**Background**

Club players and coaches need a practice partner that serves ball after ball, and then gathers what the player hits back. The product is a table tennis ball launcher with a catch net. It works at the end of an ordinary table and is carried and stored by one person. It should sell in the middle of the market, so cost matters, but shot quality comes first. We expect to make 1,000 a year.

**Goals**

- Throw up to 100 balls a minute, at 2 to 15 m/s.
- Give topspin, backspin, sidespin or a mixture, changed from one ball to the next.
- Reach the far half of the table out to its corners, with each ball placed separately.
- Cover everything from a serve leaving 15° below level to a lob leaving 35° above it.
- Catch returns across the whole table end, with a back at least 400 mm above the table, and feed them again without help.
- Let the user change the launch height by at least 100 mm by hand.

**Constraints**

- Balls: ITTF, 40 mm and 2.7 g.
- Table: 2,740 × 1,525 mm, with a top 9 to 25 mm thick. Fitting must need no tools and leave no marks.
- Folded and standing on the floor: at most 850 mm high, 300 mm wide and 450 mm deep.
- Mass with net: at most 8 kg.
- Supply: an outside adapter of 24 V and 96 W, with a 5.5 × 2.5 mm barrel plug.
- Control: a separate wired panel with start and stop, on a nine-pin D connector.
- Use: indoors, for hours at a time. Grip on the ball must be restorable as surfaces wear, before new parts are needed.

# The design

**What the shots demand**

At 100 balls a minute there is 0.6 s for each ball. Throwing one at 15 m/s takes ½ × 0.0027 × 15² = 0.30 J, or 0.5 W on average, so power is easy. Changing spin and direction within 0.6 s is hard. The ball is turned about 80 mm inside the table's end. From there the far corner lies atan(762.5/2,660) = 16.0° off the centre line, and the far half's corner at the net atan(762.5/1,290) = 30.6°. The mount must carry 8 kg, or 78 N, hanging outside the table.

**1. Three wheels for spin in every direction**

Two wheels give spin about one axis only, and sidespin then means rolling the whole head between balls. Three wheels round the ball's path mix spin by speed alone.

The tyres are 96 mm hard foam, 22 mm wide. Each runs 18 mm from the ball's axis, so it is pressed in by 2 mm. For 15 m/s a wheel turns at 15/(π × 0.096) = 50 rev/s, or 3,000 rpm. A 24 V brushless motor rated at 4,860 rpm and 15 mN m therefore drives it directly, through a turned 6061 hub on its 4 mm shaft. The motor's own bearings carry the wheel. Spin-up to 15 m/s is estimated at 0.4 s. There is no brake.

Slots in the motor plates let each wheel move 1.5 mm inward as its foam wears.

**2. Turn the ball, not the head**

Swinging about 1.2 kg of head at a radius of 0.1 m through 32° in 0.3 s needs 0.012 kg m² × 25 rad/s² = 0.3 N m for every ball. That is close to the 0.38 N m stall of a micro servo, and it flexes the cables each time. So the head stays fixed at 50° up, and a deflector of about 0.1 kg bends the ball's path.

- **Sideways:** a 1.2 mm steel channel swings 16° each way on an acetal journal in the 5 mm aluminium head arm. Turning a 15 m/s ball by 17° takes 2 × 15 × sin 8.5° × 0.0027 = 0.012 N s. Over 1 ms that is 12 N, and at the cheek's front, 36 mm out, 0.43 N m. The servo and link give 0.53 N m at peak. That covers the mean blow, but a half-sine one peaks at 0.43 × π/2 = 0.68 N m, so they must be made stronger unless the channel's inertia is shown to take the rest. They swing 320°/s, so the full 32° takes 0.1 s.
- **Height:** a 1 mm steel tongue with a PET wear strip drops 5 to 38° in the channel. The ball should turn by about 1.8 times that, from 41° above level to about 20° below. The blow on the tongue is estimated at 0.64 N m for 1 ms. The link nears dead centre as the tongue drops, so the servo should feel only 0.17 N m.

**3. Lift the queue from below**

Returns collect below the table. A hopper over the head would still need a lift, so the feeder pushes the queue up the column. The way is about 94 + 314 + 118 = 526 mm long and holds 13 balls, which weigh 0.34 N.

A moulded rotor with five fingers moves balls on a 38 mm radius. Midway between fingers a ball has 38 × sin 36° − 1.7 = 20.6 mm to each finger's face, and needs 20. Six fingers would leave 17.3 mm. Five fingers at 20 rpm give 100 balls a minute. A 30 rpm, 0.5 N m worm motor gives 0.5/0.038 = 13 N at the ball, with the rest for friction and stirring. The worm also holds the queue when stopped.

A leaf spring 0.2 mm thick holds the next ball off the wheels.

**4. A column that is also the ball pipe**

The upper tube is 45 mm outside and 42 mm inside. It slides with 0.4 mm of play in a 50 mm tube, and carries four height marks 41 mm apart. A star knob presses a brass shoe on it, so the thin wall isn't dented by a screw point. Both tubes are 6063-T6. The elbow below is two halves of glass-filled nylon, because it also ties the column to the deck.

**5. Hang it by its own weight**

A floor stand would have to reach table height and still fold. A screw clamp needs tightening and can mark the top. Here a padded steel lip rests on the table, and two legs swing forward under it. Their screw feet set the thickness.

With the centre of mass taken 50 mm behind the column, the feet press up with 78 × 100/87 = 90 N. Each leg sees 45 N × 110 mm = 5 N m. At its tapped end the 12 mm tube has a section modulus of 136 mm³, so the stress is 37 MPa, low for S235.

**6. A net that opens from two pivots**

Two welded S355 arms swing 76° outward until their cups land on the table's corners, 729 mm from the pivots. An arm of 0.8 kg needs at most about 8 N × 0.36 m = 2.9 N m to stay where it is put. Disc springs load each pivot with 1,500 N between nylon washers. With friction of 0.2 at 8.5 mm on two faces, that holds 5 N m.

Spring-steel poles then swing up and raise the back net. Cloth troughs lead the balls to the hopper.

**7. Power and cables**

The wheel drivers are limited to 1 A each. With feeder, servos and control the peak is 3.9 A, or 94 W. The driver board sits on a floor hatch, and its leads are long enough to plug in with the hatch let down. One head cable runs outside the column, with slack for full height and half a turn. A small board in the head shares it out to three motors and two servos.

**How the pieces are made at 1,000 a year**

- **Moulded ABS, nylon or acetal, with draft:** hopper, elbow, rotor, guards, cones, hood, covers and cups. Their curved shapes repay tools.
- **Laser-cut and bent sheet:** base, deck, lip, plates, arm and deflector. There are no tools to pay for, and holes are easy to move.
- **Turned or milled:** hubs, journal, tongue pin, shoe and mount block.
- **Extruded, then machined:** head carrier, whose section holds the three wheel mountings at their angles.
- **Bent or sawn tube and rod, welded:** net arms, coated after welding. The legs are bent and tapped, and the column's tubes are sawn or bent and then machined.
- **Laser-cut polyester, sewn:** nets and troughs, held by hook tape so that they peel off.
- **Bought:** motors, servos, sockets, knob, feet, springs for pivots and legs, rubber bands and fasteners.

**Order of assembly**

1. Fit nuts, feet and sockets to the tray.
2. Close the elbow round the lower tube. Screw it and the feed motor to the deck, and lower the deck into the tray.
3. Add hopper, rotor and front panel, then the mount with legs and lip.
4. Build the wheel units and the deflector. Clamp the head carrier to the upper tube, fit them to it and set the wheel gap.
5. Plug in the head leads, close the box, slide the head into the column and fit the knob.
6. Plug in the driver board and close the hatch.
7. Bolt the net arms to the rear panel, close the base and hang the cloth.

For service, the hatch opens from below, and the rear panel comes off with the net frame.

**Check against the brief**

- **100 balls a minute:** met by the drive, 20 rpm of 30. Jams are to be tested.
- **2 to 15 m/s, spin changed each ball:** speed to be tested, as are the topspin, backspin and sidespin left after the deflector; large changes from ball to ball are missed. The tyres reach 15 m/s at 3,000 rpm of 4,860, but the deflector takes some speed off the ball, and the wheels must slow within 0.6 s without a brake. That takes up to 0.4/0.6, or two thirds, of the spin-up torque, and the drag of free bearings is far less. Before release the wheel motors must be changed for ones whose drivers can brake, and it must be worked out where the braking energy goes and how much heat it adds under the cones. The model still has the old wheel motors, without braking.
- **Far half out to its corners:** far corners to be tested, 17° estimated against 16.0°; the sides near the net are missed. At 17° a ball meets the sideline only 762.5/tan 17° = 2,494 mm on, and the corners at the net need 30.6°. Before release the channel must be made to swing about 25° each way, with room for it in the hood and a drive for its blow at 30.6° and 15 m/s: 0.77 N m on average, and 1.2 N m at a half-sine's peak unless the channel's inertia is shown to take the rest. The model still swings 16°. Small swings move the ball little, and high lobs may jump by 3 to 6°, so the cheeks' gap and flare must be reworked too.
- **15° down to 35° up:** to be tested; about 20° down to 41° up estimated.
- **Net:** to be tested. The back is 1,568 mm wide at the top but only about 1,420 at table height, where the side nets must turn the outer balls inward. It is cut to stand about 440 mm high in the middle and 520 mm at the corners, but its sag between the springy poles is to be tested, and so is automatic return.
- **Launch height:** met, 123 mm.
- **Table tops 9 to 25 mm, no tools:** met if the feet's lock nuts are only finger-tight; the feet travel the 16 mm and keep 12 mm of thread. Marking is to be tested.
- **Folded size:** met; 762 mm high, about 270 wide and 390 deep with the head forward.
- **Mass:** planned at 6 kg. The assemblies add up to nearer 6.8 kg, still under 8. To be weighed. One person can lift that, but the model has no handle yet.
- **Supply and sockets:** sockets met. The robot's own peak of 3.9 A leaves only 0.1 A for the panel, whose draw must be worked out; if it is more, the wheel drivers' limit must come down.
- **Grip restored:** met for 1.5 mm of wear, then new tyres.
- **Hours of use:** to be tested, above all motor heat under the closed cones, which need vents if it is too high.
- **Middle price:** not costed; parts, tools and labour must be priced before release.

Two more points stay open. The only stop button is on the panel, through a relay, and the wheels coast after it; the new motors must brake then too. No sensor sees the balls, so the controller infers each one from the dip in wheel speed. If trials show that it misses some, the head needs a ball sensor.

design.py (build123d, millimetres) builds the pieces and their assembly, and ends with product, the parts list, where each made piece names the folder of its shop programs. Its other words: bodies: what moves as one, the first standing still; joins: how the copies of a body hold; joints: a tree, each at 0 in the pose drawn; after: joints that move first; holds_by: the pair that keeps a setting, or hand, or load; flexible: thin and springy; stops: copies that meet at the end of a range; loops: pins that close a linkage; springs: their two ends; cables: drawn only; order: each copy with the way it comes from, and how far; show: about six seconds of the product at work; comes_out: pulls right out; slings: cloth or cord fast to two bodies; bends: pressed aside as the other moves; in_place: wound, tied or threaded where it sits; yearly: how many are made in a year; spec: the ratings, loads, sizes and flows of such a product; turn: leaves its place by turning; drives: what moves each axis; tools: tool points with their payload. Part 1 of 4:

FILE: design.py
"""Three-wheel table tennis robot with its catch net folded: base and feeder, column, table mount, head, net."""

import math

from build123d import *


# ---------------------------------------------------------------- sizes: base
SHEET = 1.5  # thickness and inner bend radius of the base's steel
FOOT_D, FLOOR_Z = 16, 5
BASE_HALF, BASE_FRONT, BASE_TOP = 106.5, -48, 107
BASE_REAR = 152  # rear face of the base
RIM_Z, RIM_FLARE = 98, 9  # the side walls flare out at 45 degrees and carry the cloth
FLANGE_W, PANEL_HALF = 20, 97
PANEL_SCREW_X, FRONT_SCREW_Z = 93, (35, 86)
REAR_SCREW_Z = (35, 70)
FEET = [(x, y) for x in (-95, 95) for y in (-35, 139)]
CLEAR = {3: 3.4, 4: 4.5, 5: 5.5, 8: 9}  # clearance holes by thread
CLINCH = {3: (4.2, 6.3, 1.5), 4: (5.4, 7.9, 2)}  # shank, body and height of self-clinching nuts
SUNK = 2.24  # head of an ISO 10642 screw, in thread diameters
DECK_Z, DECK_T, DECK_Y, DECK_H, DECK_FRONT_HALF = 32, 3, (-41, 145), 22, 84  # a pan between the side walls
DECK_SCREW_Y, DECK_SCREW_Z = (-20, 40, 125), 46
HATCH, HATCH_Y, HATCH_LAP = (112, 140), 38, 11  # opening under the driver board and the feed motor
HATCH_SCREWS = [(s * (HATCH[0] / 2 + 6), HATCH_Y + k * (HATCH[1] / 2 - 4)) for s in (-1, 1) for k in (-1, 0, 1)]
BOARD_W, BOARD_D, BOARD_T, BOARD_AT, BOARD_POST = 90, 84, 1.6, (0, 14), 6  # driver board
BOARD_HOLES = [(x * (BOARD_W / 2 - 5), y * (BOARD_D / 2 - 5)) for x in (-1, 1) for y in (-1, 1)]
BOARD_HOLE, BOARD_PLUGS = 3.2, {"power": (38, -22), "panel": (38, 14), "feed": (0, 36), "head": (-38, 20)}
SOCKET_Z, POWER_Y, CONTROL_Y = 18, -8, 48  # sockets in the right wall
POWER_HOLE, POWER_L = 12.2, 14  # barrel socket 5.5 x 2.5 with an M12 neck
DSUB_CUT, DSUB_PITCH = (19.5, 11), 25  # DE-9 socket, IEC 60807-3
GROMMET_AT, GROMMET_HOLE, GROMMET_BORE, GROMMET_D, GROMMET_RIM = (-38, 42), 20, 15, 25, 2  # it passes the head cable's plug
P_CLIP_D, P_CLIP_W, P_CLIP_T, P_CLIP_EYE = 6, 10, 1.2, 11  # the head cable is clipped at both ends of its loop
P_CLIP_LEGS, P_CLIP_AXIS = 2 * P_CLIP_T + 0.2, P_CLIP_D / 2 + P_CLIP_T

# ---------------------------------------------------------------- sizes: feeder
WALL = 2.5  # moulded walls
DRAFT = 1
BORE_R = 21.5  # ball way for an ITTF ball of 40
ORBIT, ROTOR_Y = 38, 86
DECK_TOP = DECK_Z + DECK_T
DUCT_Z = DECK_TOP + WALL + BORE_R
WELL_R, WELL_H, WELL_ROUND, HOPPER_SLOPE, HOPPER_GAP = ORBIT + BORE_R, 46, 1, 10, 1
FINGERS, FINGER_R, FINGER_W, FINGER_Z = 5, 52, 3.4, (22, 30)
ROTOR_HUB_D, ROTOR_HUB_Z, ROTOR_GRUB_Z, ROTOR_TURN = 22, (6, 27), 10.5, 186
STIRRERS, STIRRER_R, STIRRER_ANGLE, STUD_L, STUD_DEEP = 3, 7, 60, 20, 6
STIRRER_BORE, STIRRER_WIRE, STIRRER_L = 3.5, 0.7, 39  # seated in the groove of an M4 thread, this wire has a bore of 3.64
GEAR_SHAFT, GEAR_FLAT, GEAR_OUT, GEAR_TAP = 6, 5.5, 14, 7
HOPPER_POSTS, HOPPER_POST_R, HOPPER_POST_L, HOPPER_PAD = (-60, 60, 180), 21, 6, 10  # the posts stand inside the balls' orbit and take the screws' force
GEAR_HOLES = [(x, y) for x in (-25, 8) for y in (-9, 9)]
ELBOW_R, ELBOW_MOUTH, ELBOW_TOP, ELBOW_BOSS, ELBOW_BOSS_R = 60, 71, 148, 9, 3.8
ELBOW_Z = DUCT_Z + ELBOW_R
ELBOW_SCREWS, ELBOW_WEBS = [(-30, 138), (30, 138), (33, 99), (-4, 52)], (0, 180, 215)  # three bosses run on to the duct at these angles; the third lies in the crook, out of the balls' way
ELBOW_FOOT, ELBOW_FOOT_Y, ELBOW_FOOT_T = 36, (-27, 19), 3.5
ELBOW_BOLT_X, ELBOW_BOLT_Y = 30, (-19, 11)
PEG_D, PEG_Z = 5, 135

# ---------------------------------------------------------------- sizes: column and table mount
LOWER_D, LOWER_WALL, LOWER_Z = 50, 2.3, ELBOW_Z + 3.5
LOWER_SEAT, LOWER_SEAT_L, LEAD_IN = 49.5, 26, 0.6  # both ends of the lower tube are turned to size
UPPER_D, UPPER_WALL, UPPER_BEND = 45, 1.5, 120
MARK_PITCH, MARK_R, MARK_DEEP = 41, 2, 0.4
UPPER_Z = ELBOW_Z + 1 + 2 * MARK_PITCH  # two marks down, the tube lands in the elbow
LIP_T, LIP_BEND, LIP_HALF, LIP_TOP, LIP_STEP = 3, 2.5, 39.5, 283, 16
LIP_STEP_Y, LIP_FRONT, PAD_T = -45.5, -80, 2
MARKS = [LIP_TOP + 2 + k * MARK_PITCH for k in (-1, 0, 1, 2)]
BLOCK_TOP, BLOCK_H, BLOCK_FRONT, BLOCK_REAR = LIP_TOP - LIP_T, 25, -39, 38
BLOCK_Z = BLOCK_TOP - BLOCK_H
COLLAR_R, SHOULDER_Y, CLAMP_HALF = 30, -18, 8
BLOCK_ROUND, BLOCK_SEAT = 3, LOWER_SEAT + 0.1
LEDGE_X, LEDGE_Y, LEDGE_DEEP, LEDGE_ROUND = 21.5, -18, 8, 6  # room for the legs' screws
LIP_STUDS, LIP_STUD_L, LIP_STUD_HOLE, LIP_NUT_BORE, LIP_NUT_SINK = [(-16, -29), (16, -29)], 25, 4.8, 11, 7
WELD_RECESS = (6.5, 2.5)  # diameter and depth, for the studs' collars
BLOCK_PIN_Z, KNOB_Z = (BLOCK_Z + 6.5, BLOCK_TOP - 6.5), BLOCK_Z + BLOCK_H / 2
BLOCK_PIN_SEAT, BLOCK_PIN_HOLE = 3.98, 4.1  # two dowels, pressed into the block, peg the tube
SHOE_H, SHOE_BACK, SHOE_NOTCH, SHOE_ROUND = 20, 28.5, 16, 1.5  # the shoe spreads the knob's push over the thin tube
SHOE_Z, SHOE_OUTLINE = BLOCK_TOP - SHOE_H - 0.5, [(6, 21), (10.4, SHOE_BACK), (-10.4, SHOE_BACK), (-6, 21)]
KEYWAY_HALF, KEYWAY_Y, KEYWAY_ROUND = 10, SHOE_BACK + 0.5, 3
LEG_D, LEG_WALL, LEG_X, LEG_Y, LEG_PLAY = 12, 2.6, 31.5, -27, 0.2
WAVE_OD, WAVE_ID, WAVE_T, WAVE_H, SHIM_T = 18, 12.2, 0.2, 0.8, 1  # wave washer and shim under the block
LEG_TOP, LEG_PIN_D, LEG_PIN_L = BLOCK_TOP - LEDGE_DEEP, 3, 16
LEG_PIN_Z = BLOCK_Z - WAVE_H - SHIM_T - LEG_PIN_D / 2
LEG_LOW, LEG_BEND, LEG_REACH, LEG_END, LEG_TAP = 155, 30, 110, 222, (16, 32)
TABLE_Z, TABLE_T = LIP_TOP - LIP_STEP - LIP_T - PAD_T, (9, 25)  # table tops that the mount takes
GLIDE_D, GLIDE_H, GLIDE_STUD = 20, 8, 35
GLIDE_Z = TABLE_Z - TABLE_T[1] - GLIDE_H

# ---------------------------------------------------------------- sizes: head (x across, -y the ball's way, z up from it)
ELEVATION, HEAD_Y, HEAD_Z = 50, -76, 524
MOUTH_Y = 24
WHEEL_D, WHEEL_W, WHEEL_GAP = 96, 22, 36
WHEEL_R = (WHEEL_D + WHEEL_GAP) / 2
WHEEL_ANGLE = 43  # the upper wheels lie this far above the head's cross axis
HUB_D, HUB_FLANGE, HUB_BOSS, HUB_END, GRUB_Z = 22, 28, 16, 18.5, 15.8
PLATE_Z, PLATE_T, PLATE_R = 19.5, 3, 33
MOTOR_Z = PLATE_Z + PLATE_T
MOTOR_D, MOTOR_L, MOTOR_SHAFT, MOTOR_FLAT, MOTOR_OUT, MOTOR_PCD, MOTOR_PILOT = 36, 26, 4, 3.5, 24, 25, 10
HUB_BORE = MOTOR_SHAFT + 0.02
FIN_T, FIN_R, FIN_SCREW_R, FIN_SCREW_Y, FIN_SET = 6, 43, 35, (46, 64), 3
GUARD_R, GUARD_OPEN, GUARD_ROUND, GUARD_STEP = 54, -18, 8, (7, 12)
CONE_Z = MOTOR_Z + WALL
CONE = [(28.5, 0), (22.3, 46), (17.6, 58.5)]  # radius at each height
CONE_WALL, CONE_SCREW_R, CONE_SCREW_ANGLE, CONE_FLUTE, CONE_NOTCH_ANGLE = 2, 29, 75, 3.2, 125
CONE_SCREWS = [(CONE_SCREW_R * math.cos(math.radians(a)), CONE_SCREW_R * math.sin(math.radians(a))) for a in (-CONE_SCREW_ANGLE, CONE_SCREW_ANGLE)]
CARRIER_Y, CARRIER_R, CARRIER_BORE, RAIL_HALF = (37, 82), 26.5, 45.2, 6  # 2.6 clear of the tyres with the wheels set fully in
CARRIER_MOUTH = (46, 7)  # diameter and depth: the bore is wider where the tube begins to bend
HEAD_PIN_Y, HEAD_PIN_L, HEAD_PIN_TIP = 42, 10, 21.2  # a dowel in the carrier runs up a slot in the tube, and stops and clocks the head
SLIT_X, LUG_X, PINCH_Z = (4, 5.6), 10.6, 31.5  # the carrier is slit and pinches the tube
ARM_Z, ARM_T, ARM_FRONT, ARM_HALF, ARM_NECK, ARM_NECK_Y = 37, 5, -110, 19.5, 13, -21
ARM_TOP = ARM_Z + ARM_T
ARM_SCREW_Y, PINCH_Y = (43, 70), (sum(CARRIER_Y) - CARRIER_MOUTH[1]) / 2
BOX_X, BOX_Y, BOX_Z, BOX_WALL, BOX_POSTS = (-30, 12), (54, 86), -30, 1.8, (6, 12)  # junction box; its board sits between two pairs of posts
BOX_H = sum(BOX_POSTS) + BOARD_T + BOX_WALL + 1
BOX_W, BOX_D = BOX_X[1] - BOX_X[0], BOX_Y[1] - BOX_Y[0]
BOX_AT = (sum(BOX_X) / 2, sum(BOX_Y) / 2, BOX_Z)
BOX_SCREWS = [(-14, 0), (14, 0)]
BOX_NOTCH, BOX_TAB, BOX_CLIP = (12, 11.6), 14, (P_CLIP_EYE / 2, BOX_D / 2 + 7.5, WALL - BOX_H)
HEAD_BOARD = (BOX_W - 5, BOX_D - 5)
HOOD_HALF, HOOD_FRONT, HOOD_L, HOOD_H, BROW_H = 40, -114, 55, 77, 19
HOOD_TUCK = (7, 10)  # the cheeks turn in along their whole length
HOOD_SIDE = [(0, -50), (11, -67.5), (26, -HOOD_H), (47, -HOOD_H - 1), (HOOD_L, -66)]
HOOD_SCREWS = [(x, y) for x in (-14, 14) for y in (-104, -94)]
COVER_HALF, COVER_STEP, COVER_WALL, COVER_LUG = 22.8, (26, 10, -59), 2, 3
COVER_SIDE = [(-113, 0), (-112, 60), (-75, 60), (-37, 48), (-33, 0)]  # outline from the side, above the hood's roof
COVER_SCREWS = [(-7, -27), (7, -27)]
COVER_RELIEF = (-48, 3)  # start and height: the rim steps up behind, clear of the upper tyres
LEAD_CLIP = (0, 10)  # a clip on the arm keeps the servos' leads off the left tyre
AIM_Y, AIM_RANGE, AIM_LEVER = -66, 16, 15
JOURNAL_D, JOURNAL_PLAY, JOURNAL_FLANGE, JOURNAL_FLANGE_T, JOURNAL_FLOAT = 19, 0.1, 22, 3, 0.3
YOKE_T, YOKE_EDGE, YOKE_SCREWS = 3, 4, [(x, y) for x in (-14.5, 14.5) for y in (-11, -3)]
JOURNAL_Z = (ARM_Z - JOURNAL_FLOAT - YOKE_T, ARM_TOP + JOURNAL_FLANGE_T)
JOURNAL_H = JOURNAL_Z[1] - JOURNAL_Z[0] - YOKE_T
JOURNAL_SCREWS, JOURNAL_HOLE = [(-4.5, -4), (-4.5, 4)], 3.2
CHANNEL_THROAT, CHANNEL_FLARE, CHANNEL_T = 43.5, 5.5, 1.2  # between the cheeks on the aiming axis; each opens forward by this angle
CHANNEL_HALF = CHANNEL_THROAT / 2 + CHANNEL_T
CHANNEL_SIDE = [(7.5, 34), (-20, 34), (-20, 29), (-36, 8), (-35, -24), (-27, -33), (0, -33), (2, 10), (9, 20), (9, 30), (7.5, 30)]
PIN_Z, PIN_D, PIN_HOLE, CLIP_GROOVE = 26, 4, 4.1, (3.2, 0.65)  # the tongue's pin crosses the aiming axis
TONGUE_T, TONGUE_HALF, TONGUE_TIP, TONGUE_L, TONGUE_TAIL, TONGUE_DROP = 1, 13, 7, 39, 23, 5
TONGUE_ANGLE, TONGUE_RANGE, TONGUE_LUG = 10, (5, 38), (17.5, -1)
STRIP_W, STRIP_T = 12, 1
SERVO_CASE, SERVO_EARS, SERVO_HOLES = (22.8, 12.2), (32.3, 2.5), (-19.2, 8.6)
SERVO_DOWN, SERVO_UP, SERVO_COLLAR, HORN_Z, HORN_T, HORN_R = 15.9, 6.8, 10.8, 14.5, 2, 10
SERVO_POST, AIM_SERVO_Y, TILT_SERVO_X, TILT_SERVO_Z = 15, -98.6, -1.5, 63
CRADLE_T, CRADLE_HALF = 2, 9
LINK_T, LINK_W, LINK_HOLE, AIM_LINK_L, TILT_LINK_L = 1.5, 6, 3.05, 33, 40
BUSH_D, BUSH_BORE, BUSH_L = 3, 2.1, 1.8  # the links turn on bushes, which their screws clamp
LEAF_T, LEAF_W, LEAF_BEND, LEAF_SCREW_X, LEAF_SCREW_Y = 0.2, 8, 2, 15, -26
LEAF = [(LEAF_SCREW_Y, ARM_Z - LEAF_T / 2), (-16, ARM_Z - LEAF_T / 2), (16.5, 17.5), (20.5, 21.5)]

# ---------------------------------------------------------------- sizes: net
PIVOT_X, NET_Z, NET_HALF, NET_OPEN = 75, 19, 45, 76  # the cups land on the corners of an ITTF table, 1525 wide, just before the stops
BRACKET_T, BRACKET_HALF, BRACKET_Z, BRACKET_REACH, BRACKET_WINDOW = 3, 106, (6, 100), 19, (84, 46)
BRACKET_SCREWS, PIVOT_HOLE, STRAP_T = [(-54, 60), (54, 60), (0, NET_Z)], 8.2, 2
NET_HUB_D, NET_HUB_L, NET_HUB_BORE, NET_HUB_SEAT = 28, 14, 8.1, 9
FRICTION_D, FRICTION_T, DISC_D, DISC_T, DISC_CONE = 24, 2, (8.2, 16), 0.9, 0.35
NET_HUB_Y = BASE_REAR + BRACKET_T + FRICTION_T
NET_Y = NET_HUB_Y + NET_HUB_L / 2
SPAR_D, SPAR_WALL, SPAR_TOP, SPAR_LAP = 12, 2, (50, 530), 20  # the spars stand clear of the head when it is turned back
NET_X, UPRIGHT_D, UPRIGHT_WALL, UPRIGHT_BEND, UPRIGHT_KNEE, NET_TOP = 39, 8, 1.5, 24, 595, 762
POLE_D, POLE_BEND, POLE_L, POLE_EYE, POLE_TURN, POLE_PUSH = 5, 7.5, 570, 24, 112, 6  # the corner poles hang folded behind the cloth
SOCKET_W, SOCKET_L, SOCKET_BORE, SOCKET_SLOT, SOCKET_MOUTH = 14, 30, POLE_D + 0.1, (POLE_D + 0.2, 5.5), (9, 8)  # slot and mouth: width and depth
POLE_SPRING_D, POLE_SPRING_WIRE, POLE_SPRING_FREE, POLE_SPRING_SEAT = 8, 0.7, 22, (8.5, 9)
POLE_CAP_D, POLE_CAP_H, POLE_CAP_GRIP = 11.5, 4.6, 3.5
POLE_X, POLE_Y, POLE_Z, POLE_SUNK = NET_X - (UPRIGHT_D + SOCKET_W) / 2, BASE_REAR - SHEET + POLE_D / 2, 680, 2  # its shank lies so deep in the socket's slot
KNUCKLE_D, KNUCKLE_H, KNUCKLE_ROUND, KNUCKLE_BORE, KNUCKLE_EYE = 10, 20, 4, 7, 14.5
BOOM_D, BOOM_X, BOOM_Z, BOOM_REAR, BOOM_SOCKET = 8, 13, 745, 85, 10
BOOM_CHAMFER, BOOM_CORE, BOOM_TAP = 0.4, 3.3, (10, 13)  # M4: core hole, depths of thread and hole
STRUT_D, STRUT_BEND, STRUT_KNEE = 4, 10, 5
STAY_D, STAY_OFF, STAY_PLATE_T = 3.5, 7, 2
SPAR_SOCKET, UPRIGHT_SOCKET, STRUT_SOCKET, STAY_HOLE = SPAR_D + 0.1, UPRIGHT_D + 0.1, STRUT_D + 0.1, STAY_D + 0.25
CUP, CUP_H, CUP_INSET, CUP_BOSS = 32, 10, 8, 5
CUP_Y = BLOCK_FRONT + WALL  # the cup's floor lies against the table's end, as the mount block does
SLEEVE_BORE, SLEEVE_T = BOOM_D + 0.1, 2.5
CUP_TAPE = (24, 10, 1.5)  # hook tape for the side net's lower corner
CLOTH_T, MESH_T = 0.8, 0.3
# Cloth is given by its creases as it hangs folded: both ends of each and its radius. The right side is listed.
SIDE_SHEET = [
    ((108, -47, 102), (108, 150, 102), 0), ((118, -47, 112), (131, 150, 125), 2), ((91, -47, 141), (128, 150, 130), 6),
    ((95, -47, 170), (139, 150, 200), 70), ((92, -46, 205), (132, 150, 272), 70), ((98, -42, 311), (134, 152, 303), 70),
    ((95, -30, 421), (134, 166, 362), 70), ((91, -8, 457), (119, 182, 450), 70), ((94, 16, 553), (120, 190, 477), 34),
    ((69, 4, 603), (80, 182, 557), 70), ((39, -28, 670), (47, 152, 628), 70), ((20, -30, 714), (25, 141, 681), 70),
    ((16, -30, 740), (16, 141, 732), 0)]
WALL_HEM = 10  # the front wall ends this far short of the side sheet's hem
TROUGH_GIRTH = (270, 235)  # across side sheet and front wall together, at the base and at the boom; the trough is 190 wide
# The nets hang in pleats. In play each half of the back is a wall with four corners: two triangles, sewn along its diagonal.
NET_MIDDLE, NET_FOOT, NET_CORNER = (108, 705), (707, 237), (784, 784)  # in play: z of the middle seam's ends; x and z of a pole's foot and tip
PLEAT_Y, PLEATS, NET_TIP = BASE_REAR + CLOTH_T / 2, 16, 20  # the triangles fold like fans, one before this plane and one behind it, and end in blunt tips
SHEET_SEAM = (26, 141)  # where the back net's tip meets the side sheet's rear edge
HEM_D, HEM_Z, HEM_WRAP = POLE_D + 0.1, (140, 668), 355  # webbing round each pole, to which the nets are sewn
HEM_R, POLE_TIP_Z = HEM_D / 2 + CLOTH_T, POLE_Z - POLE_L + POLE_D
BAND_W, BAND_Z, SEAM_W = 10, BRACKET_Z[1] + 0.5, 9  # the tapes in the middle seams of the back net and the apron
BAND_HEAD = [(BAND_W / 2, 662), (20, 666), (20, 705), (14, 720)]  # the band widens into a patch where the four triangles meet
PLEAT_PITCH = (POLE_X - HEM_R - MESH_T - BAND_W / 2) / (PLEATS - 1)
PLEAT_X = [(BAND_W + MESH_T) / 2 + k * PLEAT_PITCH for k in range(PLEATS)]
# A side net is 1460 long and 510 to 185 high. It hangs head down, as its pole does: the edge that lies along the table is uppermost.
SIDE_X, SIDE_W, SIDE_PLEATS, SIDE_Z = 42, 87, 17, (118, 630)
SIDE_TAPER, SIDE_SPREAD = 14, (7.5, 2, 8)  # the angle between its long edges; the pleats between these two open by so much more
POST_BAND = (100, 16, 5, 1.2)  # rubber band that goes round the table's net post: length, width, depth and thickness
APRON = [(110, 103), (118, 112), (94, 136)]
APRON_Y = BASE_FRONT - CLOTH_T
FLAP_WAVE = [(17, 137, 12), (34, 119, 20), (58, 115, 22), (82, 134, 0)]
FLAP = [((x, APRON_Y, z), (x, APRON_Y - 36, z + 2), r) for x, z, r in [(-x, z, r) for x, z, r in FLAP_WAVE[::-1]] + FLAP_WAVE]

UP = (Align.CENTER, Align.CENTER, Align.MIN)
DOWN = (Align.CENTER, Align.CENTER, Align.MAX)
X, Y, Z = Vector(1, 0, 0), Vector(0, 1, 0), Vector(0, 0, 1)
SLOPE = math.tan(math.radians(DRAFT))


# ---------------------------------------------------------------- drawing aids
def at_x(x):
    return Plane.YZ.offset(x)


def at_y(y):
    return Plane.XZ.offset(-y)


def at_z(z):
    return Plane.XY.offset(z)


def spot(point, way, side=None):
    """A place at the point, with its z along the way."""
    return Plane(point, x_dir=side, z_dir=way).location


def polar(radius, angle):
    return radius * math.cos(math.radians(angle)), radius * math.sin(math.radians(angle))


def both_sides(points):
    """The right half of an outline, closed by its mirror image."""
    return [*points, *[(-x, y) for x, y in points[::-1]]]


def outline(points, rounds=()):
    """A sketch through the points; rounds lists (index of a corner, radius)."""
    with BuildSketch() as sketch:
        Polygon(*points, align=None)
        for k, radius in rounds:
            fillet(sketch.vertices().sort_by_distance((*points[k], 0))[0], radius)
    return sketch.sketch if sketch.face().normal_at().Z > 0 else outline(points[::-1], [(len(points) - 1 - k % len(points), r) for k, r in rounds])


def folded(points, thickness, radius):
    """The section of a sheet that is bent along the points of its middle line."""
    line = [Vector(*p) for p in points]
    sides = [Z.cross(b - a).normalized() for a, b in zip(line, line[1:])]
    mitres = [sides[0], *[(a + b) / (1 + a.dot(b)) for a, b in zip(sides, sides[1:])], sides[-1]]
    right, left = ([tuple(p + m * s * thickness / 2)[:2] for p, m in zip(line, mitres)] for s in (-1, 1))
    rounds = []
    for k, (a, b) in enumerate(zip(sides, sides[1:]), 1):
        to_left = a.cross(b).Z > 0
        rounds += [(k, radius + thickness * to_left), (2 * len(line) - 1 - k, radius + thickness * (not to_left))]
    return outline(right + left[::-1], rounds)


def bent(points, diameter, radius, wall=0):
    """Wire or tube along the points."""
    with BuildPart() as rod:
        with BuildLine() as path:
            FilletPolyline(*points, radius=radius)
        with BuildSketch(Plane(points[0], z_dir=Vector(points[1]) - Vector(points[0]))):
            Circle(diameter / 2)
            if wall:
                Circle(diameter / 2 - wall, mode=Mode.SUBTRACT)
        sweep(path=path.wire())
    return rod.part


def drilled(diameter, depth):
    """A blind hole that runs down from z = 0 and ends in the drill's point."""
    with BuildPart() as hole:
        revolve(Plane.XZ * outline([(0, 2), (0, -depth - 0.3 * diameter), (diameter / 2, -depth), (diameter / 2, 2)]), Axis.Z)
    return hole.part


def cloth_lines(creases):
    """Lines across hanging cloth, as (start, end, normal, number of the fold). It lies flat from crease to crease and rolls round each."""
    lines, normals = [(Vector(a), Vector(b)) for a, b, _ in creases], []
    for k in range(len(lines) - 1):
        a, b = lines[k]
        normal = max(((b - a).cross(p - a) for p in lines[k + 1]), key=lambda v: v.length).normalized()
        lines[k + 1] = tuple(p - normal * (p - a).dot(normal) for p in lines[k + 1])
        normals.append(normal)
    out = [(*lines[0], normals[0], 0)]
    for k in range(1, len(lines) - 1):
        (a, b), before, after, radius = lines[k], normals[k - 1], normals[k], creases[k][2]
        way = (b - a).normalized()
        turn = math.atan2(before.cross(after).dot(way), before.dot(after))
        setback, side = radius * math.tan(abs(turn) / 2), math.copysign(radius, turn)
        centre = a - before.cross(way) * setback + before * side
        steps = math.ceil(abs(turn) / min(0.3, math.sqrt(0.6 / radius)))
        for t in (i / steps for i in range(steps + 1)):
            normal = before * math.cos(turn * t) + way.cross(before) * math.sin(turn * t)
            ends = []
            for last, here, following in zip(*lines[k - 1:k + 2]):
                lead = [setback * (p - here).dot(way) / (p - here).cross(way).length for p in (last, following)]
                ends.append(centre - normal * side + way * ((here - a).dot(way) + lead[0] * (1 - t) ** 2 + lead[1] * t ** 2))
            out.append((*ends, normal, k))
    return out + [(*lines[-1], normals[-1], 0)]


def mirrored(creases):
    return [((-a[0], *a[1:]), (-b[0], *b[1:]), radius) for a, b, radius in creases]


def facing(creases, girths):
    """The lines of a second cloth, sewn to the front edge of the first and folded back inside it."""
    *lines, (top, rear, normal, _) = cloth_lines(creases)
    foot, hem = lines[0][0], (lines[-1][0] - top).normalized() * WALL_HEM
    lines.append((top + hem, rear + hem, normal, 0))
    inward = math.copysign(CLOTH_T, -foot.X * normal.X)
    out = []
    for a, b, normal, k in lines:
        girth = girths[0] + (girths[1] - girths[0]) * (a.Z - foot.Z) / (top.Z - foot.Z)
        edge, across = a + normal * inward, (b - a).normalized()
        out.append((edge - across, edge + across * (girth - (b - a).length), normal, k))
    return out


def fan(edge, tip, tip_z, side):
    """The rays along which a triangle of cloth folds like a fan, as the y and z of both their ends. Laid flat, it has an upright edge
    between two heights, and a tip (across, z); folded, the tip hangs at tip_z. side: the way along y to which the fan spreads."""
    across, high = tip
    apex = (across ** 2 + high ** 2 - tip_z ** 2) / (2 * (high - tip_z))
    spread, rays = math.atan2(across, high - apex), []
    sides = [(z - apex, tip_z - apex + s * NET_TIP / 2) for z, s in zip(edge, (-1, 1))]
    for k in range(PLEATS + 1):
        angle, lean = spread * k / PLEATS, spread / PLEATS * (k % 2)
        radii = [a * b * math.sin(spread) / (a * math.sin(angle) + b * math.sin(spread - angle)) for a, b in sides]
        rays.append([(PLEAT_Y + side * (MESH_T / 2 + r * math.sin(lean)), apex + r * math.cos(lean)) for r in radii])
    return rays


def pleats(rays, layers):
    """The creases of cloth that turns back at each ray; layers lists the x of each layer."""
    return [(*[(x, *end) for end in ray], PLEAT_PITCH / 2 - 0.1) for k, x in enumerate(layers) for ray in rays[k:k + 2]]


def draped(lines, thickness=CLOTH_T):
    with BuildPart() as cloth:
        for a, b, normal, _ in lines:
            with BuildSketch(Plane((a + b) / 2, x_dir=b - a, z_dir=normal.cross(b - a))):
                Rectangle((b - a).length, thickness)
        loft(ruled=True)
    return cloth.part


def horn_tip(shaft, lug, link):
    """Where a servo's horn holds the link to a lug: two points in the link's plane, and its length."""
    reach = Vector(*lug) - Vector(*shaft)
    along = (HORN_R ** 2 - link ** 2 + reach.length ** 2) / (2 * reach.length)
    tip = Vector(*shaft) + reach.normalized() * along + Z.cross(reach).normalized() * math.sqrt(HORN_R ** 2 - along ** 2)
    return tip.X, tip.Y


# ---------------------------------------------------------------- base
def make_base_tray():
    wall, low = BASE_HALF - SHEET / 2, FLOOR_Z + SHEET / 2
    front, rear = BASE_FRONT + 3 * SHEET, BASE_REAR - 3 * SHEET
    side = [(wall, low), (wall, RIM_Z), (wall + RIM_FLARE, RIM_Z + RIM_FLARE)]
    with BuildPart() as tray:
        extrude(at_y(front) * folded([(-x, z) for x, z in side[::-1]] + side, SHEET, SHEET), rear - front, dir=Y)
        for s in (-1, 1):
            for y, out, heights in ((front, -1, FRONT_SCREW_Z), (rear, 1, REAR_SCREW_Z)):
                face = y + out * 1.5 * SHEET
                flange = folded([(s * wall, y - out * SHEET), (s * wall, face), (s * (BASE_HALF - FLANGE_W), face)], SHEET, SHEET)
                extrude(at_z(FLOOR_Z + 4) * flange, RIM_Z - FLOOR_Z - 6, dir=Z)
                with Locations(*[spot((s * PANEL_SCREW_X, face, z), Y) for z in heights]):
                    Cylinder(CLINCH[3][0] / 2, 2 * SHEET, mode=Mode.SUBTRACT)
        with BuildSketch(at_z(FLOOR_Z)):
            with Locations((0, HATCH_Y)):
                RectangleRounded(*HATCH, 6)
            with Locations(*HATCH_SCREWS):
                Circle(CLINCH[3][0] / 2)
        extrude(amount=SHEET, mode=Mode.SUBTRACT)
        with Locations(*[spot((0, y, DECK_SCREW_Z), X) for y in DECK_SCREW_Y]):
            Cylinder(CLEAR[4] / 2, 2 * BASE_HALF, mode=Mode.SUBTRACT)
        with BuildSketch(at_x(BASE_HALF)):
            with Locations((POWER_Y, SOCKET_Z)):
                Circle(POWER_HOLE / 2)
            with Locations((CONTROL_Y, SOCKET_Z)):
                RectangleRounded(DSUB_CUT[0], DSUB_CUT[1], 2)
                with GridLocations(DSUB_PITCH, 0, 2, 1):
                    Circle(CLEAR[3] / 2)
        extrude(amount=-SHEET, mode=Mode.SUBTRACT)
    return tray.part


def end_panel(holes):
    """An end wall, lying flat: x across, y the height above the floor."""
    with BuildPart() as panel:
        with BuildSketch():
            with Locations((0, (FLOOR_Z + BASE_TOP) / 2)):
                RectangleRounded(2 * PANEL_HALF, BASE_TOP - FLOOR_Z, 1.5)
            for x, z, thread in holes:
                with Locations((x, z)):
                    Circle(CLEAR[thread] / 2, mode=Mode.SUBTRACT)
        extrude(amount=SHEET)
    return panel.part


def make_front_panel():
    return end_panel([(s * PANEL_SCREW_X, z, 3) for s in (-1, 1) for z in FRONT_SCREW_Z])


def make_rear_panel():
    return end_panel([(s * PANEL_SCREW_X, z, 3) for s in (-1, 1) for z in REAR_SCREW_Z]
                     + [(s * PIVOT_X, NET_Z, 8) for s in (-1, 1)] + [(x, z, 4) for x, z in BRACKET_SCREWS])


def make_hatch():  # carries the driver board
    with BuildPart() as hatch:
        with BuildSketch():
            with Locations((0, HATCH_Y)):
                RectangleRounded(HATCH[0] + 2 * HATCH_LAP, HATCH[1] + HATCH_LAP, 5)
            for places, d in ((HATCH_SCREWS, CLEAR[3]), ([(BOARD_AT[0] + x, BOARD_AT[1] + y) for x, y in BOARD_HOLES], CLINCH[3][0])):
                with Locations(*places):
                    Circle(d / 2, mode=Mode.SUBTRACT)
        extrude(amount=SHEET)
    return hatch.part


ELBOW_BOLTS = [(s * ELBOW_BOLT_X, y) for s in (-1, 1) for y in ELBOW_BOLT_Y]
GEAR_SCREWS = [(ORBIT + x, ROTOR_Y + y) for x, y in GEAR_HOLES]
HOPPER_HOLES = [polar(HOPPER_POST_R, angle) for angle in HOPPER_POSTS]
HOPPER_SCREWS = [(ORBIT + x, ROTOR_Y + y) for x, y in HOPPER_HOLES]


def make_deck():
    (front, rear), mid = DECK_Y, DECK_T / 2
    wall, start = BASE_HALF - SHEET - mid, front + 3 * DECK_T
    with BuildPart() as deck:
        extrude(at_y(start) * folded([(-wall, DECK_H), (-wall, mid), (wall, mid), (wall, DECK_H)], DECK_T, DECK_T), rear - start, dir=Y)
        extrude(Plane.YZ * folded([(front + mid, DECK_H), (front + mid, mid), (start, mid)], DECK_T, DECK_T), DECK_FRONT_HALF, both=True)
        with BuildSketch():
            for places, d in ((HOPPER_SCREWS, CLINCH[3][0]), (ELBOW_BOLTS, CLINCH[4][0]), ([(ORBIT, ROTOR_Y)], 11), ([GROMMET_AT], GROMMET_HOLE)):
                with Locations(*places):
                    Circle(d / 2)
        extrude(amount=DECK_T, mode=Mode.SUBTRACT)
        with Locations(*[(x, y, DECK_T) for x, y in GEAR_SCREWS]):
            CounterSinkHole(CLEAR[3] / 2, 3 * SUNK / 2, DECK_T, 90)
        with Locations(*[spot((0, y, DECK_SCREW_Z - DECK_Z), X) for y in DECK_SCREW_Y]):
            Cylinder(CLINCH[4][0] / 2, 2 * BASE_HALF, mode=Mode.SUBTRACT)
    return deck.part


def make_driver_board():
    with BuildPart() as board:
        with BuildSketch():
            Rectangle(BOARD_W, BOARD_D)
            with Locations(*BOARD_HOLES):
                Circle(BOARD_HOLE / 2, mode=Mode.SUBTRACT)
        extrude(amount=BOARD_T)
    return board.part


# ---------------------------------------------------------------- feeder
def hopper_line(inset):
    """The hopper's section from its axis outward: its underside, or with an inset its top."""
    r, far = WELL_R + WALL - inset, 260
    lip, rise = r + WELL_H * SLOPE, WELL_H - WALL + inset
    return [(0, inset), (r, inset), (lip, rise), (far, rise + (far - lip) * math.tan(math.radians(HOPPER_SLOPE)))]


def hopper_window():
    """The way for the elbow, the column and the head cable; it widens upward for draft."""
    half, end, neck = BORE_R + WALL + 0.5, ELBOW_MOUTH + 0.5, LOWER_D / 2 + WALL + 0.5
    corners = both_sides([(10.5, -35), (neck, -17), (neck, 17), (half, 22), (half, end)])
    with BuildPart() as window:
        extrude(Pos(-ORBIT, -ROTOR_Y) * outline(corners), 80, taper=-DRAFT)
    return window.part


def make_hopper():  # about the rotor's axis, standing on the deck
    inner = SHEET + HOPPER_GAP
    with BuildPart() as hopper:
        revolve(Plane.XZ * outline(hopper_line(0) + hopper_line(WALL)[::-1], [(1, WELL_ROUND + WALL), (2, 2 * WELL_ROUND), (5, 2 * WELL_ROUND + WALL), (6, WELL_ROUND)]), Axis.Z)
        with BuildSketch():
            with Locations((-ORBIT, (BASE_FRONT + BASE_REAR) / 2 - ROTOR_Y)):
                RectangleRounded(2 * (BASE_HALF - inner), BASE_REAR - BASE_FRONT - 4 * SHEET - HOPPER_GAP, 6)
        extrude(amount=80, mode=Mode.INTERSECT)
        add(hopper_window(), mode=Mode.SUBTRACT)
        Hole(GEAR_SHAFT / 2 + 1)
        with Locations(*HOPPER_HOLES):
            Cylinder(HOPPER_PAD / 2, HOPPER_POST_L - DECK_T, align=UP)
            Hole(CLEAR[4] / 2, HOPPER_POST_L)
    return hopper.part


STIRRER_AT = [polar(STIRRER_R, STIRRER_ANGLE + 360 * k / STIRRERS) for k in range(STIRRERS)]
STUD_CORE, ROTOR_HUB_BORE = (3.3, STUD_DEEP + 4), GEAR_SHAFT + 0.02  # diameter and depth of the core holes for M4


def make_rotor_hub():  # z = 0 on the gear motor's face
    low, top = ROTOR_HUB_Z
    with BuildPart() as hub:
        with Locations((0, 0, low)):
            Cylinder(ROTOR_HUB_D / 2, top - low, align=UP)
        chamfer(hub.edges().filter_by(GeomType.CIRCLE), 0.5)
        with Locations(spot((0, 0, low), -Z)):
            CounterSinkHole(ROTOR_HUB_BORE / 2, ROTOR_HUB_BORE / 2 + 0.4, counter_sink_angle=90)
        with Locations(*[(x, y, top) for x, y in STIRRER_AT]):
            add(drilled(*STUD_CORE), mode=Mode.SUBTRACT)
            Cylinder(2, STUD_DEEP + 1.5, align=DOWN, mode=Mode.SUBTRACT)
        with Locations(spot((0, 0, ROTOR_GRUB_Z), X)):
            Cylinder(2, ROTOR_HUB_D, align=UP, mode=Mode.SUBTRACT)
    return hub.part


def make_feed_rotor():  # caps its hub
    (low, top), seat = FINGER_Z, ROTOR_HUB_D / 2 + 0.15
    with BuildPart() as rotor:
        for k in range(FINGERS):
            with BuildSketch(at_z(top)):
                with Locations(Rot(0, 0, 360 * k / FINGERS) * Pos(FINGER_R / 2, 0)):
                    SlotOverall(FINGER_R, FINGER_W)
            extrude(amount=top - low, dir=-Z, taper=DRAFT)
        with Locations((0, 0, low)):
            Cone(seat + WALL, seat + WALL + (top - low) * SLOPE, top - low, align=UP)
            Cone(seat + 0.1, seat, ROTOR_HUB_Z[1] - low, align=UP, mode=Mode.SUBTRACT)
        with Locations(*[(x, y, top) for x, y in STIRRER_AT]):
            Hole(CLEAR[4] / 2, top - ROTOR_HUB_Z[1])
    return rotor.part


def make_stirrer():  # a close-wound coil, whose pitch is that of M4
    return make_sleeve(STIRRER_BORE + 2 * STIRRER_WIRE, STIRRER_BORE, STIRRER_L)


def elbow_run(radius, mouth, socket):
    """The elbow's run, flat from its mouth and then up: mouth and socket list (radius, distance) of the round ends."""
    with BuildPart() as run:
        with BuildSketch(Plane((0, ELBOW_R, DUCT_Z), x_dir=X, z_dir=Y)):
            Circle(radius)
        revolve(axis=Axis((0, ELBOW_R, ELBOW_Z), -X), revolution_arc=90)
        start = [(0, ELBOW_R), (radius, ELBOW_R), *mouth, (0, mouth[-1][1])]
        revolve(at_z(DUCT_Z) * outline(start), Axis((0, 0, DUCT_Z), Y))
        revolve(Plane.XZ * outline([(0, ELBOW_Z), (radius, ELBOW_Z), *socket, (0, socket[-1][1])]), Axis.Z)
    return run.part


def elbow_bore():
    seat = LOWER_SEAT / 2 - 0.03  # the screws draw the halves tight on the tube
    return elbow_run(BORE_R, [(BORE_R, ELBOW_MOUTH - 1), (BORE_R + 1.2, ELBOW_MOUTH + 0.2)], [(seat, LOWER_Z), (seat, ELBOW_TOP - 1), (seat + 1.2, ELBOW_TOP + 0.2)])


def elbow_foot(under=0):
    """The foot of the right half. It is lowest at its outer edge."""
    with BuildPart() as foot:
        for x in (0, ELBOW_FOOT):
            lift, trim = (ELBOW_FOOT - x) * SLOPE * 0.6, x * SLOPE
            low, high = DECK_TOP + lift - under, DECK_TOP + ELBOW_FOOT_T + lift * 2
            with BuildSketch(at_x(x)):
                with Locations((sum(ELBOW_FOOT_Y) / 2, (low + high) / 2)):
                    Rectangle(ELBOW_FOOT_Y[1] - ELBOW_FOOT_Y[0] - 2 * trim, high - low)
        loft(ruled=True)
    return foot.part


def elbow_gusset(y, top):
    """A rib from the foot up to the duct."""
    floor, toe = DECK_TOP + 2, ELBOW_FOOT - 2
    with BuildPart() as gusset:
        extrude(Plane.YZ * outline([(y - 1.6, floor), (y + 1.6, floor), (y + 1.6, top), (y - 1.6, top)]), toe, dir=X, taper=DRAFT)
        extrude(Plane.XZ * outline([(0, floor), (toe, floor), (toe - 0.2, floor + 4), (16, top), (0, top)]), ELBOW_FOOT, both=True, mode=Mode.INTERSECT)
    return gusset.part


def elbow_half(hole):
    """The right half; hole is the size of the screws' holes."""
    r, collar = BORE_R + WALL, LOWER_D / 2 + WALL
    with BuildPart() as half:
        add(elbow_run(r, [(r, ELBOW_MOUTH - 0.5), (r - 2.2, ELBOW_MOUTH)], [(collar, ELBOW_Z + 3), (collar, ELBOW_TOP - 0.5), (collar - 2.2, ELBOW_TOP)]))
        split(bisect_by=Plane.YZ)
        add(elbow_foot())
        floor = DECK_TOP + 2
        extrude(Plane.YZ * outline([(-22, floor), (17, floor), (36, DUCT_Z - 8), (-10, ELBOW_Z - 6), (-22, ELBOW_Z - 6)]), WALL, dir=X)
        add([elbow_gusset(-12, ELBOW_Z - 7), elbow_gusset(4.5, ELBOW_Z - 26)])
        with BuildSketch(Plane.YZ):
            with Locations(*[Pos(*place) * Rot(0, 0, angle) * Pos(3, 0) for place, angle in zip(ELBOW_SCREWS, ELBOW_WEBS)]):
                SlotCenterToCenter(6, 2 * ELBOW_BOSS_R)
            with Locations(ELBOW_SCREWS[-1]):
                Circle(ELBOW_BOSS_R)
        extrude(amount=ELBOW_BOSS, taper=2 * DRAFT)
        with Locations(*[spot((0, y, z), X) for y, z in ELBOW_SCREWS]):
            Cone(hole / 2, hole / 2 + 0.1, ELBOW_BOSS, align=UP, mode=Mode.SUBTRACT)
        add(elbow_bore(), mode=Mode.SUBTRACT)
        with Locations(spot((LOWER_SEAT / 2 + 1, 0, PEG_Z), -X)):  # the peg that locks the lower tube
            Cone(PEG_D / 2, PEG_D / 2 - 0.2, 3, align=UP)
        for y in ELBOW_BOLT_Y:
            with BuildSketch(at_z(DECK_TOP - 1)):
                with Locations((ELBOW_BOLT_X, y)):
                    Circle(CLEAR[4] / 2)
                    Polygon((0, -CLEAR[4] / 2), (8, -CLEAR[4] / 2 - 0.2), (8, CLEAR[4] / 2 + 0.2), (0, CLEAR[4] / 2), align=None)
            extrude(amount=ELBOW_FOOT_T + 2, mode=Mode.SUBTRACT)
    return half.part


def make_elbow_right():  # its wall is slotted for the rotor's fingers and strips the balls off them
    low, high = (DECK_Z + z for z in FINGER_Z)
    with BuildPart() as elbow:
        add(elbow_half(3.2))
        slot = outline([(30, low - 0.8), (ELBOW_MOUTH + 2, low - 0.8), (ELBOW_MOUTH + 2, high + 0.8), (30, high + 0.8)])
        extrude(at_x(8) * slot, 18, dir=X, taper=-DRAFT, mode=Mode.SUBTRACT)
    return elbow.part


def make_elbow_left():
    with BuildPart() as elbow:
        add(elbow_half(2.3))
        mirror(about=Plane.YZ, mode=Mode.REPLACE)
    return elbow.part


# ---------------------------------------------------------------- column and table mount
LOWER_HOLES = [(PEG_Z, X, PEG_D), (PEG_Z, -X, PEG_D), *[(z, -Y, BLOCK_PIN_HOLE) for z in BLOCK_PIN_Z]]


LOWER_L = BLOCK_TOP - LOWER_Z
LOWER_END = [(LOWER_SEAT / 2 - LEAD_IN, 0), (LOWER_SEAT / 2, LEAD_IN), (LOWER_SEAT / 2, LOWER_SEAT_L), (LOWER_D / 2, LOWER_SEAT_L + LEAD_IN)]


def make_lower_tube():  # z = 0 at its foot
    with BuildPart() as tube:
        revolve(Plane.XZ * outline([(0, 0), *LOWER_END, *[(r, LOWER_L - z) for r, z in LOWER_END[::-1]], (0, LOWER_L)]), Axis.Z)
        Hole(LOWER_D / 2 - LOWER_WALL)
        for z, way, d in LOWER_HOLES:
            with Locations(spot((0, 0, z - LOWER_Z), way)):
                Cylinder(d / 2, LOWER_D, align=UP, mode=Mode.SUBTRACT)
        with Locations((0, LOWER_D / 2, SHOE_Z - LOWER_Z)):
            Box(SHOE_NOTCH, LOWER_D / 2, BLOCK_H, align=UP, mode=Mode.SUBTRACT)
    return tube.part


def shoe_section():
    with BuildSketch() as section:
        add(outline(SHOE_OUTLINE, [(1, SHOE_ROUND), (2, SHOE_ROUND)]))
        Circle(UPPER_D / 2, mode=Mode.SUBTRACT)
    return section.sketch


def make_clamp_shoe():  # about the column's axis; its back is wider than the notch, so it can't fall in
    with BuildPart() as shoe:
        extrude(shoe_section(), SHOE_H)
    return shoe.part


KNEE_Z = HEAD_Z + HEAD_Y * math.tan(math.radians(ELEVATION))  # where the ball's way leaves the column's axis
NECK_L = -HEAD_Y / math.cos(math.radians(ELEVATION)) - MOUTH_Y
NECK = polar(NECK_L, ELEVATION)
UPPER_PATH = [(0, 0, 0), (0, 0, KNEE_Z - UPPER_Z), (0, -NECK[0], KNEE_Z - UPPER_Z + NECK[1])]
UPPER_MOUTH = Plane(UPPER_PATH[-1], x_dir=(0, NECK[0], -NECK[1]), z_dir=(0, -NECK[1], -NECK[0]))  # x into the tube, z to its underside


def make_upper_tube():  # z = 0 at its foot
    with BuildPart() as tube:
        add(bent(UPPER_PATH, UPPER_D, UPPER_BEND, UPPER_WALL))
        chamfer([end.outer_wire().edge() for end in tube.faces().filter_by(GeomType.PLANE)], LEAD_IN)
        with BuildSketch(UPPER_MOUTH):  # the slot for the carrier's dowel
            SlotCenterToCenter(2 * (HEAD_PIN_Y - MOUTH_Y), BLOCK_PIN_HOLE)
        extrude(amount=UPPER_D, mode=Mode.SUBTRACT)
        for z in MARKS:  # height marks
            with Locations((0, 0, z - UPPER_Z)):
                Torus(UPPER_D / 2 + MARK_R - MARK_DEEP, MARK_R, rotation=(0, 0, 45), mode=Mode.SUBTRACT)
    return tube.part


BLOCK_OUTLINE = both_sides([(LIP_HALF, BLOCK_FRONT), (LIP_HALF, SHOULDER_Y), (COLLAR_R - 3, 20), (CLAMP_HALF, BLOCK_REAR)])
CLIP_FACE = (Vector(*BLOCK_OUTLINE[4]) - Vector(*BLOCK_OUTLINE[5])).normalized()  # along the rear left face, toward the knob
BLOCK_CLIP = spot(Vector(*BLOCK_OUTLINE[4], KNOB_Z) - CLIP_FACE * 17, Z.cross(CLIP_FACE), CLIP_FACE)
CLIP_TAP = 9


def make_mount_block():  # z = 0 at its underside
    with BuildPart() as block:
        extrude(outline(BLOCK_OUTLINE, [(k, BLOCK_ROUND) for k in range(len(BLOCK_OUTLINE))]), BLOCK_H)
        with BuildSketch(at_z(BLOCK_H)):
            for s in (-1, 1):
                with Locations((s * (LEDGE_X + 15), LEDGE_Y - 15)):
                    RectangleRounded(30, 30, LEDGE_ROUND)
        extrude(amount=-LEDGE_DEEP, mode=Mode.SUBTRACT)
        with Locations(spot((0, 0, 0), -Z)):
            CounterSinkHole(BLOCK_SEAT / 2, BLOCK_SEAT / 2 + LEAD_IN, counter_sink_angle=90)
        with Locations((-LEG_X, LEG_Y), (LEG_X, LEG_Y)):
            Hole((LEG_D + LEG_PLAY) / 2)
        with BuildSketch():
            with Locations((0, KEYWAY_Y - KEYWAY_HALF)):
                RectangleRounded(2 * KEYWAY_HALF, 2 * KEYWAY_HALF, KEYWAY_ROUND)
        extrude(amount=BLOCK_H, mode=Mode.SUBTRACT)
        with Locations(*[spot(p, -Z) for p in LIP_STUDS]):
            CounterBoreHole(LIP_STUD_HOLE / 2, LIP_NUT_BORE / 2, LIP_NUT_SINK)
        with Locations(*[(x, y, BLOCK_H) for x, y in LIP_STUDS]):
            Hole(WELD_RECESS[0] / 2, WELD_RECESS[1])
        with Locations(Pos(0, 0, -BLOCK_Z) * BLOCK_CLIP):
            Hole(2, CLIP_TAP + 2)
        with Locations(*[spot((0, BLOCK_FRONT, z - BLOCK_Z), -Y) for z in BLOCK_PIN_Z]):
            Hole(BLOCK_PIN_SEAT / 2, 20)
        with Locations(spot((0, BLOCK_REAR, KNOB_Z - BLOCK_Z), Y)):
            Hole(3, 20)
    return block.part


def make_table_lip():  # z = 0 on the mount block
    mid = LIP_T / 2
    with BuildPart() as lip:
        step = [(LIP_FRONT, mid - LIP_STEP), (LIP_STEP_Y, mid - LIP_STEP), (LIP_STEP_Y, mid), (COLLAR_R, mid)]
        extrude(Plane.YZ * folded(step, LIP_T, LIP_BEND), LIP_HALF, both=True)
        plan = both_sides([(LIP_HALF, LIP_FRONT), (LIP_HALF, SHOULDER_Y), (COLLAR_R - 3, 20), (16, COLLAR_R)])
        extrude(outline(plan, [(k, 2) for k in range(len(plan))]), 2 * LIP_STEP, both=True, mode=Mode.INTERSECT)
        Hole(LOWER_D / 2 - LOWER_WALL + 0.3)
    return lip.part


PAD = (2 * LIP_HALF - 4, LIP_STEP_Y - LIP_FRONT - 7)


def make_lip_pad():
    with BuildPart() as pad:
        with BuildSketch():
            RectangleRounded(PAD[0], PAD[1], 2)
        extrude(amount=PAD_T)
    return pad.part


LEG_PATH = [(0, 0, 0), (0, 0, LEG_LOW - LEG_TOP), (0, LEG_REACH, LEG_LOW - LEG_TOP), (0, LEG_REACH, LEG_END - LEG_TOP)]


def make_leg():  # hangs from its top; both ends are tapped M8
    with BuildPart() as leg:
        add(bent(LEG_PATH, LEG_D, LEG_BEND, LEG_WALL))
        for end, deep in zip((LEG_PATH[0], LEG_PATH[-1]), LEG_TAP):
            with Locations(end):
                Cylinder(4, deep, align=DOWN, mode=Mode.SUBTRACT)
        with Locations(spot((0, 0, LEG_PIN_Z - LEG_TOP), X)):
            Cylinder(LEG_PIN_D / 2, LEG_PIN_L, mode=Mode.SUBTRACT)
    return leg.part


# ---------------------------------------------------------------- head: carrier and wheels
# Each wheel unit: its direction from the ball's axis and the way to its motor, both in the head's x and z.
UNITS = [((0, -1), (1, 0)), (polar(1, WHEEL_ANGLE), polar(1, WHEEL_ANGLE - 90)), (polar(1, 180 - WHEEL_ANGLE), polar(1, 270 - WHEEL_ANGLE))]
UNIT_AXES = [(Vector(out[0], 0, out[1]), Vector(shaft[0], 0, shaft[1])) for out, shaft in UNITS]

def carrier_section(bore=CARRIER_BORE):
    with BuildSketch() as section:
        Circle(CARRIER_R)
        for out, shaft in UNITS:
            add(outline([tuple(Vector(*out) * r + Vector(*shaft) * a)[:2] for r, a in ((10, PLATE_Z - FIN_T), (FIN_R, PLATE_Z - FIN_T), (FIN_R, PLATE_Z), (10, PLATE_Z))]))
        add(outline([(-RAIL_HALF, 0), (LUG_X, 0), (LUG_X, ARM_Z - 0.4), (SLIT_X[1], ARM_Z - 0.4), (SLIT_X[0], ARM_Z), (-RAIL_HALF, ARM_Z)]))
        add(outline([(BOX_X[0], BOX_Z), (PLATE_Z, BOX_Z), (PLATE_Z, -15), (-17, -15), (-17, BOX_Z + 5), (BOX_X[0], BOX_Z + 5)]))
        fillet(section.vertices().filter_by(lambda v: math.hypot(v.X, v.Y) > CARRIER_R + 1 and abs(v.X - PLATE_Z) + abs(v.Y - BOX_Z) > 1), 0.8)
        Circle(bore / 2, mode=Mode.SUBTRACT)
    return section.sketch


# Tapped holes of the carrier: mouth, way in, thread, depth.
CARRIER_TAPS = [
    *[(out * FIN_SCREW_R + shaft * PLATE_Z + Y * y, -shaft, 4, FIN_T) for out, shaft in UNIT_AXES for y in FIN_SCREW_Y],
    *[(Vector(0, y, ARM_Z), -Z, 4, 15) for y in ARM_SCREW_Y],
    (Vector(LUG_X, PINCH_Y, PINCH_Z), -X, 5, LUG_X + RAIL_HALF),
    *[(Vector(BOX_AT) + Vector(*p), Z, 3, 9) for p in BOX_SCREWS]]


def make_head_carrier():  # an extruded section
    with BuildPart() as carrier:
        extrude(at_y(CARRIER_Y[0]) * carrier_section(), CARRIER_Y[1] - CARRIER_Y[0], dir=Y)
        with Locations(spot((0, CARRIER_Y[1], 0), Y)):
            CounterSinkHole(CARRIER_MOUTH[0] / 2, CARRIER_MOUTH[0] / 2 + LEAD_IN, CARRIER_MOUTH[1], 90)
        with Locations((0, HEAD_PIN_Y, 0)):
            Cylinder(BLOCK_PIN_SEAT / 2, -BOX_Z, align=DOWN, mode=Mode.SUBTRACT)
        for mouth, way, thread, deep in CARRIER_TAPS:
            with Locations(spot(mouth, way)):
                Cylinder(thread / 2, deep, align=UP, mode=Mode.SUBTRACT)
        with Locations(spot((LUG_X, PINCH_Y, PINCH_Z), -X)):
            Cylinder(CLEAR[5] / 2, LUG_X - SLIT_X[1], align=UP, mode=Mode.SUBTRACT)
        with Locations((sum(SLIT_X) / 2, PINCH_Y, 0)):
            Box(SLIT_X[1] - SLIT_X[0], 2 * CARRIER_Y[1], ARM_TOP, align=UP, mode=Mode.SUBTRACT)
    return carrier.part


def make_motor_plate():  # about the motor's axis, x away from the ball
    x, (near, far) = FIN_SCREW_R - WHEEL_R, FIN_SCREW_Y
    with BuildPart() as plate:
        with BuildSketch():
            Circle(PLATE_R)
            add(outline([(-PLATE_R + 1, 0), (10, 20), (x + 9, far + 7), (x - 8, far + 7), (x - 8, near - 8)], [(2, 5), (3, 5), (4, 20)]))
            Circle(MOTOR_PILOT / 2 + 0.15, mode=Mode.SUBTRACT)
            with PolarLocations(MOTOR_PCD / 2, 3):
                Circle(CLEAR[3] / 2, mode=Mode.SUBTRACT)
            with Locations(*CONE_SCREWS):
                Circle(1.5, mode=Mode.SUBTRACT)
            with Locations((x, near), (x, far)):  # slots that set the gap between the wheels
                SlotCenterToCenter(FIN_SET, CLEAR[4], mode=Mode.SUBTRACT)
        extrude(amount=PLATE_T)
    return plate.part


HUB_PROFILE = [(HUB_D / 2 - 0.5, -WHEEL_W / 2), (HUB_D / 2, 0.5 - WHEEL_W / 2), (HUB_D / 2, WHEEL_W / 2), (HUB_FLANGE / 2, WHEEL_W / 2),
               (HUB_FLANGE / 2, WHEEL_W / 2 + 2), (HUB_BOSS / 2, WHEEL_W / 2 + 2), (HUB_BOSS / 2, HUB_END - 0.5), (HUB_BOSS / 2 - 0.5, HUB_END)]


def make_wheel_hub():  # z = 0 in the wheel's middle
    with BuildPart() as hub:
        revolve(Plane.XZ * outline([(0, -WHEEL_W / 2), *HUB_PROFILE, (0, HUB_END)]), Axis.Z)
        with Locations((0, 0, HUB_END)):
            CounterSinkHole(HUB_BORE / 2, HUB_BORE / 2 + 0.4, counter_sink_angle=90)
        with Locations(spot((0, 0, GRUB_Z), X)):
            Cylinder(1.5, HUB_BOSS, align=UP, mode=Mode.SUBTRACT)
    return hub.part


def make_tyre():
    return make_sleeve(WHEEL_D, HUB_D + 0.1, WHEEL_W)


def guard_drum(inset):
    """The guard's outside as a whole drum, or with an inset the room in it."""
    r, top = GUARD_R - inset, CONE_Z - inset
    with BuildPart() as drum:
        revolve(Plane.XZ * outline([(0, GUARD_OPEN), (r, GUARD_OPEN), (r - (top - GUARD_OPEN) * SLOPE, top), (0, top)], [(2, GUARD_ROUND - inset)]), Axis.Z)
    return drum.part


def make_wheel_guard():  # z = 0 in the wheel's middle
    (back, step), far = GUARD_STEP, -2 * GUARD_R
    with BuildPart() as guard:
        add(guard_drum(0))
        add(guard_drum(WALL), mode=Mode.SUBTRACT)
        mouth = [(far, GUARD_OPEN), (-0.8, GUARD_OPEN), (0, step), (back, step), (back + 0.4, CONE_Z), (far, CONE_Z)]
        extrude(Plane.XZ * outline(mouth), GUARD_R + 1, both=True, mode=Mode.SUBTRACT)
        with Locations((0, 0, MOTOR_Z)):
            Cylinder(PLATE_R, WALL, align=UP)
        Hole(MOTOR_D / 2 + 0.3)
        with Locations(*CONE_SCREWS):
            Hole(CLEAR[3] / 2)
    return guard.part


def cone_skin():
    with BuildPart() as skin:
        revolve(Plane.XZ * outline([(0, 0), *CONE, (0, CONE[-1][1])], [(3, 1.5)]), Axis.Z)
        with Locations((0, 0, CONE[-1][1])):
            Cone(10.4, 11, 0.6, align=DOWN, mode=Mode.SUBTRACT)
            Cone(8, 7.4, 0.6, align=DOWN)
        with Locations(*CONE_SCREWS):
            Cylinder(PLATE_R - CONE_SCREW_R, WALL, align=UP)
            with Locations((0, 0, WALL)):
                Cone(CONE_FLUTE, CONE_FLUTE + 30 * SLOPE, 30, align=UP, mode=Mode.SUBTRACT)
    return skin.part


def make_motor_cone():
    (r0, _), (r1, z1), (r2, z2) = CONE
    with BuildPart() as room:
        revolve(Plane.XZ * outline([(0, 0), (r0 - CONE_WALL, 0), (r1 - CONE_WALL, z1 - 0.4), (r2 - CONE_WALL + 0.6, z2 - WALL), (0, z2 - WALL)], [(3, 1)]), Axis.Z)
        with Locations(*CONE_SCREWS):
            Cone(CONE_FLUTE + 1.6, CONE_FLUTE + 1.6 + 34 * SLOPE, 34, align=UP, mode=Mode.SUBTRACT)
    with BuildPart() as cone:
        add(cone_skin())
        add(room.part, mode=Mode.SUBTRACT)
        with Locations(*CONE_SCREWS):
            Cylinder(CLEAR[3] / 2, WALL, align=UP, mode=Mode.SUBTRACT)
        for angle in (-CONE_NOTCH_ANGLE, CONE_NOTCH_ANGLE):  # the rear notch passes the motor's lead
            notch = outline(both_sides([(2.2, 0), (1.9, 5.5)]), [(1, 1.6), (2, 1.6)])
            extrude(Rot(0, 0, angle) * at_x(r0 - 5).location * notch, 8, mode=Mode.SUBTRACT)
    return cone.part


def box_skin(inset=0):
    with BuildPart() as skin:
        with BuildSketch():
            RectangleRounded(BOX_W - 2 * inset, BOX_D - 2 * inset, 3 - inset)
        extrude(amount=BOX_H - inset, dir=-Z, taper=DRAFT)
        fillet(skin.edges().group_by(Axis.Z)[0], 2.4 - inset)
    return skin.part
